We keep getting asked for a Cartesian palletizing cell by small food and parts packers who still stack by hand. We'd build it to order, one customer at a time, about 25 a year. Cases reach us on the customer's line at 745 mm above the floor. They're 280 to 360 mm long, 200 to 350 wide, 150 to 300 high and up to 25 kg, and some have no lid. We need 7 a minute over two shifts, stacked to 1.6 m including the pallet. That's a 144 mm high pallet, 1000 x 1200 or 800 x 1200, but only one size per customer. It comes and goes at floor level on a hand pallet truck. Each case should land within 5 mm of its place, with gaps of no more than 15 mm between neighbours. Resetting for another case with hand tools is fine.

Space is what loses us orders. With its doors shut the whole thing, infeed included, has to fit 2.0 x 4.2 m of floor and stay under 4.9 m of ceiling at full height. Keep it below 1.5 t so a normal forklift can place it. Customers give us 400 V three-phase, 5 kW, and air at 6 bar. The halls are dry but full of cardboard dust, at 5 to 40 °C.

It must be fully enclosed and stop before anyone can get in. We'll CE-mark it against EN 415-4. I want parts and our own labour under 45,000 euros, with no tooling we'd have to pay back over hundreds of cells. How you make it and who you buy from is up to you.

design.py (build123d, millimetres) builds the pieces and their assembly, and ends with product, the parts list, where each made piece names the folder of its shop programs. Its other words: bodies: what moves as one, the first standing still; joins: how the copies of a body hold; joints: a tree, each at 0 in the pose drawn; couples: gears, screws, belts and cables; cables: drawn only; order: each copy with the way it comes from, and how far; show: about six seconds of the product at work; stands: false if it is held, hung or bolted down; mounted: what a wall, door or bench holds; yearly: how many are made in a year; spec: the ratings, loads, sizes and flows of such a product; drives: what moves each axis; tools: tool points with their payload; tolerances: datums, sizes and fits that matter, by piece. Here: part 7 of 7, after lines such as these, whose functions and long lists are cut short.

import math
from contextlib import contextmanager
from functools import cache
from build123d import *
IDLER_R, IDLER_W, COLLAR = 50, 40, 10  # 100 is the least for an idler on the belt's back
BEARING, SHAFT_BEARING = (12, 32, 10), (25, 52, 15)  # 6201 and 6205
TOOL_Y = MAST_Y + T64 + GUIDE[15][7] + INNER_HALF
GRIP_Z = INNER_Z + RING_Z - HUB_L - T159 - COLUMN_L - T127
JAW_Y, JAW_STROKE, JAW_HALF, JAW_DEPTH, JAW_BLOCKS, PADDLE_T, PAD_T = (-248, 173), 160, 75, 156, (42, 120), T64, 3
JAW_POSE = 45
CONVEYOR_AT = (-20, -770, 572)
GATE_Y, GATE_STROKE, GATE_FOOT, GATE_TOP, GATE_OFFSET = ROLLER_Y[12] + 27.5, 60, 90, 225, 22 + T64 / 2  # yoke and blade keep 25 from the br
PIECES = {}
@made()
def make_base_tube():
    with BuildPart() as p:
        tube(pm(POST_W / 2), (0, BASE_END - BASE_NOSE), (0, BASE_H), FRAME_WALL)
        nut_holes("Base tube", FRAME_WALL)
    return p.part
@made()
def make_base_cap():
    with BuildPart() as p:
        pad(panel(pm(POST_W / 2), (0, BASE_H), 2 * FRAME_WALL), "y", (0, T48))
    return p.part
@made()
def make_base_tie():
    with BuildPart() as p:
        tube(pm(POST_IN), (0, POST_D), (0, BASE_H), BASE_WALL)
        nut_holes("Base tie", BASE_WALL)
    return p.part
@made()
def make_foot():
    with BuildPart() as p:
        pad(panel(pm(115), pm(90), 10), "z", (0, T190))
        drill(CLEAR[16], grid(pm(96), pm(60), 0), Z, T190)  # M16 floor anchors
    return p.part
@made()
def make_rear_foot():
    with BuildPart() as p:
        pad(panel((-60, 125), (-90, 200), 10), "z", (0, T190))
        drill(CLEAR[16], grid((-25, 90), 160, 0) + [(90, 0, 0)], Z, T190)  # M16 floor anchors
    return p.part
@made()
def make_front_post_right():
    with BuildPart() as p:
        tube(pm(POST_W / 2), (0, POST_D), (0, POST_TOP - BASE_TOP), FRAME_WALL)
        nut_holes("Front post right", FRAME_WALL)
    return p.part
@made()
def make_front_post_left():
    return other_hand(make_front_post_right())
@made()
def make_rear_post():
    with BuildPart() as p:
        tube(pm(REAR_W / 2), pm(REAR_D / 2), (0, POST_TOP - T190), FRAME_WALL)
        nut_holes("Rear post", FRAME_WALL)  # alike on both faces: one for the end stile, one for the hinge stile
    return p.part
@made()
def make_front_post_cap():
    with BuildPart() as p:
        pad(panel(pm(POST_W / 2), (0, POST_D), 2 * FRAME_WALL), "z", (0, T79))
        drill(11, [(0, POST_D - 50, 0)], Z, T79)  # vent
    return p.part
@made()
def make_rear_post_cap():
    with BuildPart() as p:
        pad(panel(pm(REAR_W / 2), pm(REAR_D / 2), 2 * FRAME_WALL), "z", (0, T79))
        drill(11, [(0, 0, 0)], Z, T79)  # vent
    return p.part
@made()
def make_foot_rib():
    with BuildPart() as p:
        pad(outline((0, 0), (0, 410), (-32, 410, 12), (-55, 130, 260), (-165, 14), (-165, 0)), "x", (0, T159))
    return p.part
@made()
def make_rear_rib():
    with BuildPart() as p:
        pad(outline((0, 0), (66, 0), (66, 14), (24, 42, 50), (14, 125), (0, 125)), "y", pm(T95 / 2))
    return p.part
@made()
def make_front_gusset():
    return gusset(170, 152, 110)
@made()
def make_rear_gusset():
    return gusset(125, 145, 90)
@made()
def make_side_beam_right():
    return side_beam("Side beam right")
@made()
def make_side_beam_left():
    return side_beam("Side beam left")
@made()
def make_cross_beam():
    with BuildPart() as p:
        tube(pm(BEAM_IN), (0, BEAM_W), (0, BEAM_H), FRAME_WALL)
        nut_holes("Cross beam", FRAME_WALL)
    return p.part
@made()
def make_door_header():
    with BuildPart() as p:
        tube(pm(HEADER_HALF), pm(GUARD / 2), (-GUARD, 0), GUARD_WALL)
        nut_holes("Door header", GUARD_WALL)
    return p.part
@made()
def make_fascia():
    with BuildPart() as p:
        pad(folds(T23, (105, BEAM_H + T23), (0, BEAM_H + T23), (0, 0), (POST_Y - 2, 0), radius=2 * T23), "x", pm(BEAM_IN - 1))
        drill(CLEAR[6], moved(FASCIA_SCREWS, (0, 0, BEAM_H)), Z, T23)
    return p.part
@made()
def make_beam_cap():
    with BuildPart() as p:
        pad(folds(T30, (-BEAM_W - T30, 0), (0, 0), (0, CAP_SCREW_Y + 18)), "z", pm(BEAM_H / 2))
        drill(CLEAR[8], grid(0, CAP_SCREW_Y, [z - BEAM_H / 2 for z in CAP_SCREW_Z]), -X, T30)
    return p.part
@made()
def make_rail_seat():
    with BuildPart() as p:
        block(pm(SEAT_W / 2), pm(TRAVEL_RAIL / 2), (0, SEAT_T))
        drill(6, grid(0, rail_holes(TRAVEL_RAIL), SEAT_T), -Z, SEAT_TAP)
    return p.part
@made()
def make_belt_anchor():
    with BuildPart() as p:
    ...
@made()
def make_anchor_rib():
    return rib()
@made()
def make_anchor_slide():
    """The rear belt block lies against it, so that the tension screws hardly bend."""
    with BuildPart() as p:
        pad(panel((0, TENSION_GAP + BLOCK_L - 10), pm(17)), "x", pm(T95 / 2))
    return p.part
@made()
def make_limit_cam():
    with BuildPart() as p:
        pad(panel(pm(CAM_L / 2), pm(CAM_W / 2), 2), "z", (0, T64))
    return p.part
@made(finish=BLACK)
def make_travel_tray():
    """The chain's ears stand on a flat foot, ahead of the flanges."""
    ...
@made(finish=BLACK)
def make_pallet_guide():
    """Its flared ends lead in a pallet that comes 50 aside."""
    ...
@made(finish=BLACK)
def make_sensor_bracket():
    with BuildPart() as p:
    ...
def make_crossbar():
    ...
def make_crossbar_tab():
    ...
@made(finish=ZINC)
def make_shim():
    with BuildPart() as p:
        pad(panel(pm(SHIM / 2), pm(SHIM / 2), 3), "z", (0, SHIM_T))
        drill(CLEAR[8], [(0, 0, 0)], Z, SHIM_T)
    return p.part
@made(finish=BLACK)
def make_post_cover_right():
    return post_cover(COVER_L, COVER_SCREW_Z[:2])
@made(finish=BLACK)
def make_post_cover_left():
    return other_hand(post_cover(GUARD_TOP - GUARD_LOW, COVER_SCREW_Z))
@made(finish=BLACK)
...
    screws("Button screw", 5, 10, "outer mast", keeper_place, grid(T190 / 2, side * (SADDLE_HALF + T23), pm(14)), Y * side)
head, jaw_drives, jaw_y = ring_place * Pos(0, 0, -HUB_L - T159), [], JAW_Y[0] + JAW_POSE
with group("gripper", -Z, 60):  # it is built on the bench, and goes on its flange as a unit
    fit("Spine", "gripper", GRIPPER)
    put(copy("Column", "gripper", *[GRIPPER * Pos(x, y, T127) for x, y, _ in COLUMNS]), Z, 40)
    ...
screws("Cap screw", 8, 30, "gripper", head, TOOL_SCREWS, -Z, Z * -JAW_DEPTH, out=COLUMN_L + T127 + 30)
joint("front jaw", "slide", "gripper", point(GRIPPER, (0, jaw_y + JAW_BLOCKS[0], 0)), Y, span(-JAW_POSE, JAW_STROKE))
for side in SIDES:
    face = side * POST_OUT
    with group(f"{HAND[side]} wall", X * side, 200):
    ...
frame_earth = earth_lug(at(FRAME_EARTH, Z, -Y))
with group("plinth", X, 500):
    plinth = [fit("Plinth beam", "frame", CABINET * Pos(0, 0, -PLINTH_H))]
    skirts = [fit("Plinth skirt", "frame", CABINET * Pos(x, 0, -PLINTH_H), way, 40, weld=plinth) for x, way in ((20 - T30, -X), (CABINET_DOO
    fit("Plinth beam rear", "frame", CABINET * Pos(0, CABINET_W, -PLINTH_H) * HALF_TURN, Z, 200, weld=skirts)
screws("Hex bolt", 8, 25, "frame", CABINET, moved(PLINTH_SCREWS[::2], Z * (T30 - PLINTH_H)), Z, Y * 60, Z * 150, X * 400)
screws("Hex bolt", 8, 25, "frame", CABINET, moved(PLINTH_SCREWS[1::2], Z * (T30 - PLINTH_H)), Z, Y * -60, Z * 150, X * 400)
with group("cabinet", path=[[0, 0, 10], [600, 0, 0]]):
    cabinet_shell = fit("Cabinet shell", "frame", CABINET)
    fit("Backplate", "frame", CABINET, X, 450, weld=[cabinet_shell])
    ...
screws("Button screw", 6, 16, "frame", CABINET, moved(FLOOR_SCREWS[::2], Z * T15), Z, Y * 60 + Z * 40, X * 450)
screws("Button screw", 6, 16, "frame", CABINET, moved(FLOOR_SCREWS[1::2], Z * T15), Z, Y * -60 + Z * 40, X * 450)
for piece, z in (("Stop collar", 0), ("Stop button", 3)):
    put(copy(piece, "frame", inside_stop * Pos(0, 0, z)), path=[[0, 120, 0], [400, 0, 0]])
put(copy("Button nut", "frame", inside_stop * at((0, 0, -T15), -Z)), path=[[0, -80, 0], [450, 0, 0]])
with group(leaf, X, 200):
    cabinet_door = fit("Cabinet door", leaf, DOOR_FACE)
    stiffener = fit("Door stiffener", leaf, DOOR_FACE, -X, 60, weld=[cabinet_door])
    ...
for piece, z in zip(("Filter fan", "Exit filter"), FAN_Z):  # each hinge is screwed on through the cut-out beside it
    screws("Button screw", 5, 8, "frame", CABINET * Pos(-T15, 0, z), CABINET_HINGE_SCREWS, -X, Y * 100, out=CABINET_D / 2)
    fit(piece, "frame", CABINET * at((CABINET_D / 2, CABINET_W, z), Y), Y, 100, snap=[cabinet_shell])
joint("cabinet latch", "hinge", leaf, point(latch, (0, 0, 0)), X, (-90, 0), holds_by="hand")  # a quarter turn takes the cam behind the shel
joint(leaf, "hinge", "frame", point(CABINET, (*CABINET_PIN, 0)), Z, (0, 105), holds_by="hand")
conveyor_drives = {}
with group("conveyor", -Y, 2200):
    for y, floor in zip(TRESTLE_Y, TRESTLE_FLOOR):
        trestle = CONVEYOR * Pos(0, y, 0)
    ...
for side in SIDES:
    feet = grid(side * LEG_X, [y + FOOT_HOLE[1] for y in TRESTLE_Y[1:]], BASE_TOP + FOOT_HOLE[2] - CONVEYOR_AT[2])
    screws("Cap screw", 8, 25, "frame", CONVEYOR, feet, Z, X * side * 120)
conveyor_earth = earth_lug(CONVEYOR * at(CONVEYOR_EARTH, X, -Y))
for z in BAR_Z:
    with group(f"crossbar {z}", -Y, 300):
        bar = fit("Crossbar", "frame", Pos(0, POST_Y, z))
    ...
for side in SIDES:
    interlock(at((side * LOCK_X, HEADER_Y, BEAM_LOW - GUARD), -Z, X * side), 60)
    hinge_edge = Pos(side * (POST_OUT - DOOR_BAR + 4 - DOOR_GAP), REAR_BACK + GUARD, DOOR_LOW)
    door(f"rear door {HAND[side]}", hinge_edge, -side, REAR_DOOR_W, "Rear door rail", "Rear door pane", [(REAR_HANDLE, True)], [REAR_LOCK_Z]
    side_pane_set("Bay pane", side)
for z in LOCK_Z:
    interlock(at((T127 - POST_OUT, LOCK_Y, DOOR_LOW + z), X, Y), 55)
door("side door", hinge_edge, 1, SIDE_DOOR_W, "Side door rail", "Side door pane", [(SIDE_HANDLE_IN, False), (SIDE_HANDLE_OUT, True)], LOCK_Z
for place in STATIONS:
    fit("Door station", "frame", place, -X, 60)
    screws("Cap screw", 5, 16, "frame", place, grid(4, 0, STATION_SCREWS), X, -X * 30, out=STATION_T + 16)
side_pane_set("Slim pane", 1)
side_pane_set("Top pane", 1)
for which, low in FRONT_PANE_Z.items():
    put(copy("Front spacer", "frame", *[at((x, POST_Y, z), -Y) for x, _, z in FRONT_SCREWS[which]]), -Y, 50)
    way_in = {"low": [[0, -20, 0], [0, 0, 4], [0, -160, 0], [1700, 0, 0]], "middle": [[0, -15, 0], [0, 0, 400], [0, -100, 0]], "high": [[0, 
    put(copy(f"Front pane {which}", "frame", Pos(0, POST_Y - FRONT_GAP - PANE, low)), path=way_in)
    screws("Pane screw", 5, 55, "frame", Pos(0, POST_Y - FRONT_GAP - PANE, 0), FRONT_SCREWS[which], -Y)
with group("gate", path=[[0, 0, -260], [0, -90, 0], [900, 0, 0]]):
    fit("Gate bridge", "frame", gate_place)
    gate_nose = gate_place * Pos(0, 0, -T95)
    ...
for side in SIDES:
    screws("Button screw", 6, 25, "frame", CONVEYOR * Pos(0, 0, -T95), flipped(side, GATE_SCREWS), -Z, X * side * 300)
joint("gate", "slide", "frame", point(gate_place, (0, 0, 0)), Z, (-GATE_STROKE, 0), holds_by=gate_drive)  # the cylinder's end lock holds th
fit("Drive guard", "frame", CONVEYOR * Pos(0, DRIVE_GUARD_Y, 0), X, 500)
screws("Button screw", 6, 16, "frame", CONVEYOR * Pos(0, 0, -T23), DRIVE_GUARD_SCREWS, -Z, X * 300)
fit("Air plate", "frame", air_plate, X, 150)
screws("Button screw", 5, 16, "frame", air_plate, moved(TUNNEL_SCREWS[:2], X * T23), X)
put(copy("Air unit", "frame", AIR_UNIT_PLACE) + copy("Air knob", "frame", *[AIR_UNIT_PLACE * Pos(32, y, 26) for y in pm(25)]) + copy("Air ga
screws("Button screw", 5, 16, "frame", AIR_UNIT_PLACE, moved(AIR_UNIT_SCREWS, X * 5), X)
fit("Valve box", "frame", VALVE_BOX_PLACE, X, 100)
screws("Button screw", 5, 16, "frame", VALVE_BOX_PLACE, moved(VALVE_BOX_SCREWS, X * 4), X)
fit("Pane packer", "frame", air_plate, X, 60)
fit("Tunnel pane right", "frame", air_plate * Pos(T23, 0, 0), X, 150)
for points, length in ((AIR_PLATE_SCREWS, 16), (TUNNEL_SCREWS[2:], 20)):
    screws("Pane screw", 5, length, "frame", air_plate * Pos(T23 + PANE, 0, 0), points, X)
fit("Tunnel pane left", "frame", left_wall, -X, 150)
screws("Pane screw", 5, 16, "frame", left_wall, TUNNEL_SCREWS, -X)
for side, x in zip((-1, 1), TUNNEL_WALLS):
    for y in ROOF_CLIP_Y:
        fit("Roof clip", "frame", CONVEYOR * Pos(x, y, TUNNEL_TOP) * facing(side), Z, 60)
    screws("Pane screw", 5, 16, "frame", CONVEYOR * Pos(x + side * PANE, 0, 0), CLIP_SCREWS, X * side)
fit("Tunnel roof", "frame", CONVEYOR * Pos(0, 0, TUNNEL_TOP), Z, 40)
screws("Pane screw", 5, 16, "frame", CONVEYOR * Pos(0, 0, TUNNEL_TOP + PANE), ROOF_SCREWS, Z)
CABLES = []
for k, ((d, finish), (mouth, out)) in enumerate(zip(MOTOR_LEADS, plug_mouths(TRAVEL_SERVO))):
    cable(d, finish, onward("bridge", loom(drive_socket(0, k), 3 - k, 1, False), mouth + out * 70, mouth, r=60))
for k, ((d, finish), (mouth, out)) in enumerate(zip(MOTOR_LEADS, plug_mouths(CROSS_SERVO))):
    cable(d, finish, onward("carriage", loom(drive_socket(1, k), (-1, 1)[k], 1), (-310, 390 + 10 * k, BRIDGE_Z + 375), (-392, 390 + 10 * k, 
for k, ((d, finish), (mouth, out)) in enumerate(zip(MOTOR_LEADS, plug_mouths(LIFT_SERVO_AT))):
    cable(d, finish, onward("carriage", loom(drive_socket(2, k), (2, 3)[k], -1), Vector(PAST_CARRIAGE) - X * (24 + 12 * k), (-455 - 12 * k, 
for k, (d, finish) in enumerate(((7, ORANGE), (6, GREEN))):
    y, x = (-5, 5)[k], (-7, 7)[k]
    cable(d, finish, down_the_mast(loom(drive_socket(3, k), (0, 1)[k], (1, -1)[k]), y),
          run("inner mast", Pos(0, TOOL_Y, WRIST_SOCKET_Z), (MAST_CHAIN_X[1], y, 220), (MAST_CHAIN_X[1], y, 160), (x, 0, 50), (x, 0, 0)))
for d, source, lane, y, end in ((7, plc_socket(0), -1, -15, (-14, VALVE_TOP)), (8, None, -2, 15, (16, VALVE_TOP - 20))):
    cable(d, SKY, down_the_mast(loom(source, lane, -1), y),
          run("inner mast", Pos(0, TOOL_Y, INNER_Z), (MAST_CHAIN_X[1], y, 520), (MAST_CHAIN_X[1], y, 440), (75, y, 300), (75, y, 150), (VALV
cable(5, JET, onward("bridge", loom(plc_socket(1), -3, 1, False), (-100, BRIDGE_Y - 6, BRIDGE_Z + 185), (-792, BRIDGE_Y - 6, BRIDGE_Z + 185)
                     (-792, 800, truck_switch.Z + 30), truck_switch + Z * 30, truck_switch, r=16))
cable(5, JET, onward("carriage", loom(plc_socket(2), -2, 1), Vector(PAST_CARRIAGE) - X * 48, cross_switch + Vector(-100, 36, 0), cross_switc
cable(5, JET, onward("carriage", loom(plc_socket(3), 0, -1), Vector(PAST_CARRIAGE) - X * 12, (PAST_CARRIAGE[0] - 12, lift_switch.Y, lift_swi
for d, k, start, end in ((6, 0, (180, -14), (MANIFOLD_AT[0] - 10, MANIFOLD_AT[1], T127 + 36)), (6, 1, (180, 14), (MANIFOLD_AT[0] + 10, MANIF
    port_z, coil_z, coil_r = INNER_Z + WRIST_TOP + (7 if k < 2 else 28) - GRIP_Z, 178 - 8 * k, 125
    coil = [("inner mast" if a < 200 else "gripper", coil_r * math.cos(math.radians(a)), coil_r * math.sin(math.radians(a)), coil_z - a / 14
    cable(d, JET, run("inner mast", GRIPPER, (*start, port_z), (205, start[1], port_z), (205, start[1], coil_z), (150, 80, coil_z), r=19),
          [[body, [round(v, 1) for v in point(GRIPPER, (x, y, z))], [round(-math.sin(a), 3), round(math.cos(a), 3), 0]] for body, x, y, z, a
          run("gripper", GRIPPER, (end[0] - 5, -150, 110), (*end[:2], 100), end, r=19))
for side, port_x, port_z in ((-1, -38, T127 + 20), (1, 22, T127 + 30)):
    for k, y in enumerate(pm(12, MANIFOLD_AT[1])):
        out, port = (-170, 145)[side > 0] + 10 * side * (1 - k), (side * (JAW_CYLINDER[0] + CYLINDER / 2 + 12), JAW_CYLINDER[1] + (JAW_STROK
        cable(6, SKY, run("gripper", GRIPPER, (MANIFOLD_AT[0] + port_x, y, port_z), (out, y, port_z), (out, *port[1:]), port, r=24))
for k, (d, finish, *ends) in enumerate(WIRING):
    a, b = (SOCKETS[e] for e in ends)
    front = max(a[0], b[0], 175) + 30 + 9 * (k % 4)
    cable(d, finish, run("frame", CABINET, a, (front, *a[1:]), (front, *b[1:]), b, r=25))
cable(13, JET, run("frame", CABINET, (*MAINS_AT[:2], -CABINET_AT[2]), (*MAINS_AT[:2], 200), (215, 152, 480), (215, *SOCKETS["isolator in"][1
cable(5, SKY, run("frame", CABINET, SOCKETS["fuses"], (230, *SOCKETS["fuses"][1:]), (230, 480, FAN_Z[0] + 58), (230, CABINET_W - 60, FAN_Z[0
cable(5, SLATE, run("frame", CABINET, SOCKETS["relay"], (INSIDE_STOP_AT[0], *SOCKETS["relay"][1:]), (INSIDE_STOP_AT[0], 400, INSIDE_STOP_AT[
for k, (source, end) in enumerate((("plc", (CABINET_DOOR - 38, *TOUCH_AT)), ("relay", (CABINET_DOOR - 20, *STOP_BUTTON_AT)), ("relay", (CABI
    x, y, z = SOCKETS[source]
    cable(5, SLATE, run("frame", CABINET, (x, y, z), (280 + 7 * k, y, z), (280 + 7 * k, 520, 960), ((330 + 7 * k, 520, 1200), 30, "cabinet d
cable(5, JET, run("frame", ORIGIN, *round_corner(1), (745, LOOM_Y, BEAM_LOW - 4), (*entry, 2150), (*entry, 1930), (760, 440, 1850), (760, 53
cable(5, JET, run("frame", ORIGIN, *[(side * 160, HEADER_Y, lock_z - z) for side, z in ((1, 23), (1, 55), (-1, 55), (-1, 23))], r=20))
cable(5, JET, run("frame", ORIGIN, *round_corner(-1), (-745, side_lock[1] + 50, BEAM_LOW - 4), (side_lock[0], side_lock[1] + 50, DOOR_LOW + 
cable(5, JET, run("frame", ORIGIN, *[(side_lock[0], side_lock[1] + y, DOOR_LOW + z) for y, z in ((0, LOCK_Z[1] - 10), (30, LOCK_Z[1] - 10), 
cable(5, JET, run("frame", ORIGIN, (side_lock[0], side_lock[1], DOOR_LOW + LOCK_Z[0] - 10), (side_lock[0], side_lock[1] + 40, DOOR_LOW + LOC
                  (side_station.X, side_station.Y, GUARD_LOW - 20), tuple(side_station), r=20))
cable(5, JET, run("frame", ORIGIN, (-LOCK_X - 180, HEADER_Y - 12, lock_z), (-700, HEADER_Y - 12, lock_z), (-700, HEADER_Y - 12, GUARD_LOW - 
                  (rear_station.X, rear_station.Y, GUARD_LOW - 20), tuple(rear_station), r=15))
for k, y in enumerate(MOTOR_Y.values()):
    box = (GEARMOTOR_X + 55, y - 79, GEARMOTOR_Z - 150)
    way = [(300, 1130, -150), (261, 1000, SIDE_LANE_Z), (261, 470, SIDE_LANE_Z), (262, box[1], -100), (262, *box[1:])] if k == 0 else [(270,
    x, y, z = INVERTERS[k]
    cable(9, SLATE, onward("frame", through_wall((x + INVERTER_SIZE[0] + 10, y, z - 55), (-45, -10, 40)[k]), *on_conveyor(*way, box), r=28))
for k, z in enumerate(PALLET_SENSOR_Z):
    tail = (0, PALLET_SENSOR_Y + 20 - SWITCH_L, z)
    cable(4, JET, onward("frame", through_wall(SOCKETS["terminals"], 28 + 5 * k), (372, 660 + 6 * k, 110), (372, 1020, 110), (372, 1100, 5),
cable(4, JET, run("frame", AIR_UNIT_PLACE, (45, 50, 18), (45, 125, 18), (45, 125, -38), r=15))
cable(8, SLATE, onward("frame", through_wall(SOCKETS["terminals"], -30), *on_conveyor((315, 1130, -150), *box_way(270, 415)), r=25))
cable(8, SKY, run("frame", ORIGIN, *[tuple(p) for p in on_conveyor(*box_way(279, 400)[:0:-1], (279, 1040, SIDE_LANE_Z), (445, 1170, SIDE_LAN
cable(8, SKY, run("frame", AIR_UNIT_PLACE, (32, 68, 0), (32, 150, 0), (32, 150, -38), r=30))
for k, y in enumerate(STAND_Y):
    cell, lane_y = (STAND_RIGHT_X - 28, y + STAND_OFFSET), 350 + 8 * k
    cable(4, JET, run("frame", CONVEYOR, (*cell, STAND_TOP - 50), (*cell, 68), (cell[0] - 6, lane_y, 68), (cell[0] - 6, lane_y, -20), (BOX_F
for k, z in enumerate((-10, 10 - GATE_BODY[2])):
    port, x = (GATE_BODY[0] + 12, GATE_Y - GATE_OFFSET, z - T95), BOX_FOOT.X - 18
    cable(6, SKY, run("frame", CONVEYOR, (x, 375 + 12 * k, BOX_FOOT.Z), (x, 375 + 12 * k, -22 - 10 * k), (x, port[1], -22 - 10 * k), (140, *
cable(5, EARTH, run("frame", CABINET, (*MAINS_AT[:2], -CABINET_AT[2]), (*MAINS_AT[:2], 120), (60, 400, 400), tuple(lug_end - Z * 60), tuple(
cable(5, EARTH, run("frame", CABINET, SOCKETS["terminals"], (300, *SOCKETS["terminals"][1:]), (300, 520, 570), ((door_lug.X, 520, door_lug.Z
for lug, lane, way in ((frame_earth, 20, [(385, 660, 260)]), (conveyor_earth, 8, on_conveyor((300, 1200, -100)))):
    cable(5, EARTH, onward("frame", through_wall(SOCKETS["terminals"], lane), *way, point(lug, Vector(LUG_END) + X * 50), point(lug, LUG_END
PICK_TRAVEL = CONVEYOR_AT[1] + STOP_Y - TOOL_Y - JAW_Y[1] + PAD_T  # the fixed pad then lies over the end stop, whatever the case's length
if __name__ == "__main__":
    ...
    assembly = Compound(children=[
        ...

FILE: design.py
        *[place * make_cabinet_latch() for place in PLACES["Cabinet latch"]],  # Cabinet latch
        *[place * make_latch_spindle() for place in PLACES["Latch spindle"]],  # Latch spindle
        *[place * make_reset_button() for place in PLACES["Reset button"]],  # Reset button
        *[place * make_latch_cam() for place in PLACES["Latch cam"]],  # Latch cam
        *[place * make_filter_fan() for place in PLACES["Filter fan"]],  # Filter fan
        *[place * make_exit_filter() for place in PLACES["Exit filter"]],  # Exit filter
        *[place * make_rung() for place in PLACES["Rung"]],  # Rung
        *[place * make_leg() for place in PLACES["Leg"]],  # Leg
        *[place * make_trestle_top() for place in PLACES["Trestle top"]],  # Trestle top
        *[place * make_leg_shoe() for place in PLACES["Leg shoe"]],  # Leg shoe
        *[place * make_shoe_nut() for place in PLACES["Shoe nut"]],  # Shoe nut
        *[place * make_levelling_foot() for place in PLACES["Levelling foot"]],  # Levelling foot
        *[place * make_lock_nut() for place in PLACES["Lock nut"]],  # Lock nut
        *[place * make_conveyor_side_right() for place in PLACES["Conveyor side right"]],  # Conveyor side right
        *[place * make_conveyor_side_left() for place in PLACES["Conveyor side left"]],  # Conveyor side left
        *[place * make_flange_block() for place in PLACES["Flange block"]],  # Flange block
        *[place * make_motor_bracket() for place in PLACES["Motor bracket"]],  # Motor bracket
        *[place * make_gearmotor() for place in PLACES["Gearmotor"]],  # Gearmotor
        *[place * make_gearmotor_shaft() for place in PLACES["Gearmotor shaft"]],  # Gearmotor shaft
        *[place * make_cord_pulley() for place in PLACES["Cord pulley"]],  # Cord pulley
        *[place * make_set_screw() for place in PLACES["Set screw"]],  # Set screw
        *[place * make_end_cover() for place in PLACES["End cover"]],  # End cover
        *[place * make_short_rod() for place in PLACES["Short rod"]],  # Short rod
        *[place * make_long_rod() for place in PLACES["Long rod"]],  # Long rod
        *[place * make_guide_rod() for place in PLACES["Guide rod"]],  # Guide rod
        *[place * make_roller() for place in PLACES["Roller"]],  # Roller
        *[place * make_roller_axle() for place in PLACES["Roller axle"]],  # Roller axle
        *[place * make_roller_sleeve() for place in PLACES["Roller sleeve"]],  # Roller sleeve
        *[place * make_driven_roller() for place in PLACES["Driven roller"]],  # Driven roller
        *[place * make_motor_belt() for place in PLACES["Motor belt"]],  # Motor belt
        *[place * make_roller_belt() for place in PLACES["Roller belt"]],  # Roller belt
        *[place * make_end_stop() for place in PLACES["End stop"]],  # End stop
        *[place * make_guide_bracket() for place in PLACES["Guide bracket"]],  # Guide bracket
        *[place * make_knob_screw() for place in PLACES["Knob screw"]],  # Knob screw
        *[place * make_side_guide() for place in PLACES["Side guide"]],  # Side guide
        *[place * make_cross_clamp() for place in PLACES["Cross clamp"]],  # Cross clamp
        *[place * make_sensor_hood() for place in PLACES["Sensor hood"]],  # Sensor hood
        *[place * make_photocell() for place in PLACES["Photocell"]],  # Photocell
        *[place * make_outrigger_right() for place in PLACES["Outrigger right"]],  # Outrigger right
        *[place * make_reflector() for place in PLACES["Reflector"]],  # Reflector
        *[place * make_outrigger_left() for place in PLACES["Outrigger left"]],  # Outrigger left
        *[place * make_crossbar() for place in PLACES["Crossbar"]],  # Crossbar
        *[place * make_crossbar_tab() for place in PLACES["Crossbar tab"]],  # Crossbar tab
        *[place * make_interlock() for place in PLACES["Interlock"]],  # Interlock
        *[place * make_interlock_head() for place in PLACES["Interlock head"]],  # Interlock head
        *[place * make_door_stile() for place in PLACES["Door stile"]],  # Door stile
        *[place * make_rear_door_rail() for place in PLACES["Rear door rail"]],  # Rear door rail
        *[place * make_lock_stile() for place in PLACES["Lock stile"]],  # Lock stile
        *[place * make_hinge_pin() for place in PLACES["Hinge pin"]],  # Hinge pin
        *[place * make_hinge_socket() for place in PLACES["Hinge socket"]],  # Hinge socket
        *[place * make_interlock_key() for place in PLACES["Interlock key"]],  # Interlock key
        *[place * make_rear_door_pane() for place in PLACES["Rear door pane"]],  # Rear door pane
        *[place * make_door_handle() for place in PLACES["Door handle"]],  # Door handle
        *[place * make_side_spacer() for place in PLACES["Side spacer"]],  # Side spacer
        *[place * make_bay_pane() for place in PLACES["Bay pane"]],  # Bay pane
        *[place * make_side_door_rail() for place in PLACES["Side door rail"]],  # Side door rail
        *[place * make_side_door_pane() for place in PLACES["Side door pane"]],  # Side door pane
        *[place * make_door_station() for place in PLACES["Door station"]],  # Door station
        *[place * make_slim_pane() for place in PLACES["Slim pane"]],  # Slim pane
        *[place * make_top_pane() for place in PLACES["Top pane"]],  # Top pane
        *[place * make_side_screen() for place in PLACES["Side screen"]],  # Side screen
        *[place * make_front_spacer() for place in PLACES["Front spacer"]],  # Front spacer
        *[place * make_front_pane_low() for place in PLACES["Front pane low"]],  # Front pane low
        *[place * make_front_pane_middle() for place in PLACES["Front pane middle"]],  # Front pane middle
        *[place * make_front_pane_high() for place in PLACES["Front pane high"]],  # Front pane high
        *[place * make_gate_bridge() for place in PLACES["Gate bridge"]],  # Gate bridge
        *[place * make_gate_cylinder() for place in PLACES["Gate cylinder"]],  # Gate cylinder
        *[place * make_gate_piston() for place in PLACES["Gate piston"]],  # Gate piston
        *[place * make_gate_rod() for place in PLACES["Gate rod"]],  # Gate rod
        *[place * make_gate_yoke() for place in PLACES["Gate yoke"]],  # Gate yoke
        *[place * make_gate_blade() for place in PLACES["Gate blade"]],  # Gate blade
        *[place * make_drive_guard() for place in PLACES["Drive guard"]],  # Drive guard
        *[place * make_air_plate() for place in PLACES["Air plate"]],  # Air plate
        *[place * make_air_unit() for place in PLACES["Air unit"]],  # Air unit
        *[place * make_air_knob() for place in PLACES["Air knob"]],  # Air knob
        *[place * make_air_gauge() for place in PLACES["Air gauge"]],  # Air gauge
        *[place * make_valve_box() for place in PLACES["Valve box"]],  # Valve box
        *[place * make_pane_packer() for place in PLACES["Pane packer"]],  # Pane packer
        *[place * make_tunnel_pane_right() for place in PLACES["Tunnel pane right"]],  # Tunnel pane right
        *[place * make_tunnel_pane_left() for place in PLACES["Tunnel pane left"]],  # Tunnel pane left
        *[place * make_roof_clip() for place in PLACES["Roof clip"]],  # Roof clip
        *[place * make_tunnel_roof() for place in PLACES["Tunnel roof"]],  # Tunnel roof
        *[place * make_button_screw(4, 8) for place in PLACES["Button screw M4x8"]],  # Button screw M4x8
        *[place * make_button_screw(4, 10) for place in PLACES["Button screw M4x10"]],  # Button screw M4x10
        *[place * make_button_screw(5, 8) for place in PLACES["Button screw M5x8"]],  # Button screw M5x8
        *[place * make_button_screw(5, 10) for place in PLACES["Button screw M5x10"]],  # Button screw M5x10
        *[place * make_button_screw(5, 12) for place in PLACES["Button screw M5x12"]],  # Button screw M5x12
        *[place * make_button_screw(5, 16) for place in PLACES["Button screw M5x16"]],  # Button screw M5x16
        *[place * make_button_screw(6, 12) for place in PLACES["Button screw M6x12"]],  # Button screw M6x12
        *[place * make_button_screw(6, 16) for place in PLACES["Button screw M6x16"]],  # Button screw M6x16
        *[place * make_button_screw(6, 20) for place in PLACES["Button screw M6x20"]],  # Button screw M6x20
        *[place * make_button_screw(6, 25) for place in PLACES["Button screw M6x25"]],  # Button screw M6x25
        *[place * make_button_screw(8, 20) for place in PLACES["Button screw M8x20"]],  # Button screw M8x20
        *[place * make_cap_screw(4, 14) for place in PLACES["Cap screw M4x14"]],  # Cap screw M4x14
        *[place * make_cap_screw(5, 12) for place in PLACES["Cap screw M5x12"]],  # Cap screw M5x12
        *[place * make_cap_screw(5, 16) for place in PLACES["Cap screw M5x16"]],  # Cap screw M5x16
        *[place * make_cap_screw(5, 20) for place in PLACES["Cap screw M5x20"]],  # Cap screw M5x20
        *[place * make_cap_screw(5, 25) for place in PLACES["Cap screw M5x25"]],  # Cap screw M5x25
        *[place * make_cap_screw(5, 45) for place in PLACES["Cap screw M5x45"]],  # Cap screw M5x45
        *[place * make_cap_screw(5, 50) for place in PLACES["Cap screw M5x50"]],  # Cap screw M5x50
        *[place * make_cap_screw(5, 55) for place in PLACES["Cap screw M5x55"]],  # Cap screw M5x55
        *[place * make_cap_screw(5, 60) for place in PLACES["Cap screw M5x60"]],  # Cap screw M5x60
        *[place * make_cap_screw(5, 65) for place in PLACES["Cap screw M5x65"]],  # Cap screw M5x65
        *[place * make_cap_screw(5, 80) for place in PLACES["Cap screw M5x80"]],  # Cap screw M5x80
        *[place * make_cap_screw(6, 16) for place in PLACES["Cap screw M6x16"]],  # Cap screw M6x16
        *[place * make_cap_screw(6, 20) for place in PLACES["Cap screw M6x20"]],  # Cap screw M6x20
        *[place * make_cap_screw(6, 25) for place in PLACES["Cap screw M6x25"]],  # Cap screw M6x25
        *[place * make_cap_screw(6, 30) for place in PLACES["Cap screw M6x30"]],  # Cap screw M6x30
        *[place * make_cap_screw(8, 20) for place in PLACES["Cap screw M8x20"]],  # Cap screw M8x20
        *[place * make_cap_screw(8, 25) for place in PLACES["Cap screw M8x25"]],  # Cap screw M8x25
        *[place * make_cap_screw(8, 30) for place in PLACES["Cap screw M8x30"]],  # Cap screw M8x30
        *[place * make_cap_screw(8, 35) for place in PLACES["Cap screw M8x35"]],  # Cap screw M8x35
        *[place * make_cap_screw(8, 45) for place in PLACES["Cap screw M8x45"]],  # Cap screw M8x45
        *[place * make_cap_screw(8, 60) for place in PLACES["Cap screw M8x60"]],  # Cap screw M8x60
        *[place * make_cap_screw(8, 200) for place in PLACES["Cap screw M8x200"]],  # Cap screw M8x200
        *[place * make_cap_screw(12, 65) for place in PLACES["Cap screw M12x65"]],  # Cap screw M12x65
        *[place * make_cap_screw(12, 90) for place in PLACES["Cap screw M12x90"]],  # Cap screw M12x90
        *[place * make_hex_bolt(6, 12) for place in PLACES["Hex bolt M6x12"]],  # Hex bolt M6x12
        *[place * make_hex_bolt(6, 16) for place in PLACES["Hex bolt M6x16"]],  # Hex bolt M6x16
        *[place * make_hex_bolt(6, 35) for place in PLACES["Hex bolt M6x35"]],  # Hex bolt M6x35
        *[place * make_hex_bolt(6, 40) for place in PLACES["Hex bolt M6x40"]],  # Hex bolt M6x40
        *[place * make_hex_bolt(8, 25) for place in PLACES["Hex bolt M8x25"]],  # Hex bolt M8x25
        *[place * make_hex_bolt(10, 25) for place in PLACES["Hex bolt M10x25"]],  # Hex bolt M10x25
        *[place * make_hex_bolt(12, 30) for place in PLACES["Hex bolt M12x30"]],  # Hex bolt M12x30
        *[place * make_long_rivet_nut(5) for place in PLACES["Long rivet nut M5"]],  # Long rivet nut M5
        *[place * make_long_rivet_nut(6) for place in PLACES["Long rivet nut M6"]],  # Long rivet nut M6
        *[place * make_long_rivet_nut(8) for place in PLACES["Long rivet nut M8"]],  # Long rivet nut M8
        *[place * make_long_rivet_nut(10) for place in PLACES["Long rivet nut M10"]],  # Long rivet nut M10
        *[place * make_pane_screw(5, 16) for place in PLACES["Pane screw M5x16"]],  # Pane screw M5x16
        *[place * make_pane_screw(5, 20) for place in PLACES["Pane screw M5x20"]],  # Pane screw M5x20
        *[place * make_pane_screw(5, 45) for place in PLACES["Pane screw M5x45"]],  # Pane screw M5x45
        *[place * make_pane_screw(5, 55) for place in PLACES["Pane screw M5x55"]],  # Pane screw M5x55
        *[place * make_pane_screw(6, 16) for place in PLACES["Pane screw M6x16"]],  # Pane screw M6x16
        *[place * make_rivet_nut(5) for place in PLACES["Rivet nut M5"]],  # Rivet nut M5
        *[place * make_rivet_nut(6) for place in PLACES["Rivet nut M6"]],  # Rivet nut M6
        *[place * make_rivet_nut(8) for place in PLACES["Rivet nut M8"]],  # Rivet nut M8
    ])

product = {
    "name": "Cartesian palletizing cell",
    "yearly": 25,

    "pieces": PIECES,
    "bodies": BODIES,
    "joins": JOINS,
    "joints": JOINTS,
    "couples": COUPLES,
    "tolerances": {"Idler": {"features": [{"at": [0, 0, z], "d": IDLER_SEAT, "size": "JS7"} for z in (BEARING[2] / 2, IDLER_W - BEARING[2] / 2)]},
                   "together": [*[[plate, side] for plate in ("Carriage plate", "Lift plate") for side in ("Cheek left", "Cheek right")], ["Wrist plate", "Mast foot"]]},
    "drives": [
        # 3.2 N m x 10 x 0.85 on a pitch radius of 40.7; 300 rpm x 256 mm
        {"joint": "travel", "by": travel_motor, "rated": 660, "peak": 1950, "speed": 1250},
        {"joint": "cross", "by": cross_motor, "rated": 660, "peak": 1950, "speed": 1250},
        # 6.4 N m x 20 x 0.78 on a pitch radius of 40; the tool moves twice as fast
        {"joint": "lift", "by": lift_motor, "rated": 2450, "peak": 6000, "speed": 600, "brake": True},
        # 1.27 N m x 30 x 0.9
        {"joint": "wrist", "by": wrist_motor, "rated": 34, "peak": 70, "speed": 180},
        # 6 bar on the ring side of two 40 pistons, which work side by side; at a friction of 0.6 the pads hold 1500 N, and a 25 kg case pulls 400 N at the most
        {"joint": "front jaw", "by": jaw_drives[:2], "rated": 1260, "peak": 1260, "speed": 200},
        {"joint": "gate", "by": gate_drive, "rated": 630, "peak": 750, "speed": 200, "brake": True},  # the end lock
        *[{"joint": zone, "by": by, "rated": 5, "peak": 9, "speed": 1100} for zone, by in conveyor_drives.items()]],
    "tools": [{"on": "Spine-1", "at": [0, TOOL_Y, GRIP_Z - JAW_DEPTH], "payload_kg": 25}],
    # Supply: 400 V three-phase, 16 A, from the floor through isolator, breaker and mains filter; green-yellow wires bond cabinet, door, frame and conveyor, each on a lug of its own.
    # 400 V drive rail: two contactors in series feed four servo drives (6 A, 18 A peak; one braking resistor on their common link) and, through a 6 A breaker, three inverters (1.2 A).
    # 24 V rail, 10 A, behind its own 6 A breaker. Fuses: drives with the lift brake 4 A; PLC with touch panel 2 A; safety relay with contactors 2 A; door magnets 2 A; valves 2 A; sensors 1 A; fan 1 A.
    # Drives 0 to 3: travel and cross (2.5 A, 7.5 A peak), lift (5 A, 15 A peak), wrist (1.4 A, 4 A peak). Each has an orange power cable (1.5 mm2) and a green encoder cable;
    # the brake (0.8 A) is switched by drive 2 through a pair in the lift's power cable. Inverters 0 to 2 feed the conveyor motors (0.4 A) by grey cables.
    # Every motor is earthed by a core of its power cable. The green bus and the yellow stop line are looped through all drives and inverters, and blue 24 V through all drives.
    # PLC inputs: three limit switches and two pallet sensors (black), jaw reed switches and air pressure (blue cable to the gripper valve), and the safety relay's states.
    # PLC outputs: gripper valve and gate valve. Air: 6 bar from the filter-regulator by blue 8 mm tube. The tool's acceleration is limited to 6 m/s2.
    # Stop circuit, two channels, to the safety relay: four stop buttons (cabinet door, inside the cell, and the two door stations) and the four interlocks in series.
    # On a stop the drives ramp down (0.3 s); then the relay takes their torque off, drops both contactors, the dump valve and the door magnets.
    # The brake falls on, the check valve keeps the jaws shut, and the end lock keeps the gate up. The doors are then free from both sides.
    # To change the pallet, a request button parks the head low over the conveyor and then stops the cell; whoever goes in takes the reset key along.
    # The axes' ranges overlap the conveyor, the cabinet and the guards. Apart from the PLC, the drives watch speed and position on their safe encoders, and stop
    # ahead of each end of a range; while the head is beside the cabinet, the safety relay selects a cross limit of +150.
    "cables": CABLES,
    # Rivet nuts are set after painting; they are listed with their piece, before it is welded
    # Screws on everything that moves or drives go in with medium threadlocker.
    "order": ORDER,
    "stands": False,
    "mounted": MOUNTED,  # by floor anchors, which are the building's
    "show": [
        {"move": {"gate": -GATE_STROKE, "lift": 80, "travel": PICK_TRAVEL, "cross": CONVEYOR_AT[0], "front jaw": -JAW_POSE}, "seconds": 0.5},
        {"move": {"infeed": 540, "buffer": 540, "pick": 540}, "seconds": 0.6},
        {"move": {"gate": 0, "lift": 0}, "seconds": 0.4},
        {"move": {"front jaw": 70}, "seconds": 0.6},
        {"move": {"lift": 300}, "seconds": 0.8},
        {"move": {"travel": 1200, "cross": 250, "wrist": 90}, "seconds": 1.4},
        {"move": {"lift": -290}, "seconds": 1.1},
        {"move": {"front jaw": -JAW_POSE}, "seconds": 0.6},
        {"move": {"lift": 150}, "seconds": 0.8},
        {"move": {"travel": 0, "cross": -250, "wrist": 0, "front jaw": 0}, "seconds": 1.3},
        {"move": {"lift": 0, "cross": 0}, "seconds": 0.6}],
    "spec": {"grams": 1220000, "volts": 400, "watts": 5000},
}
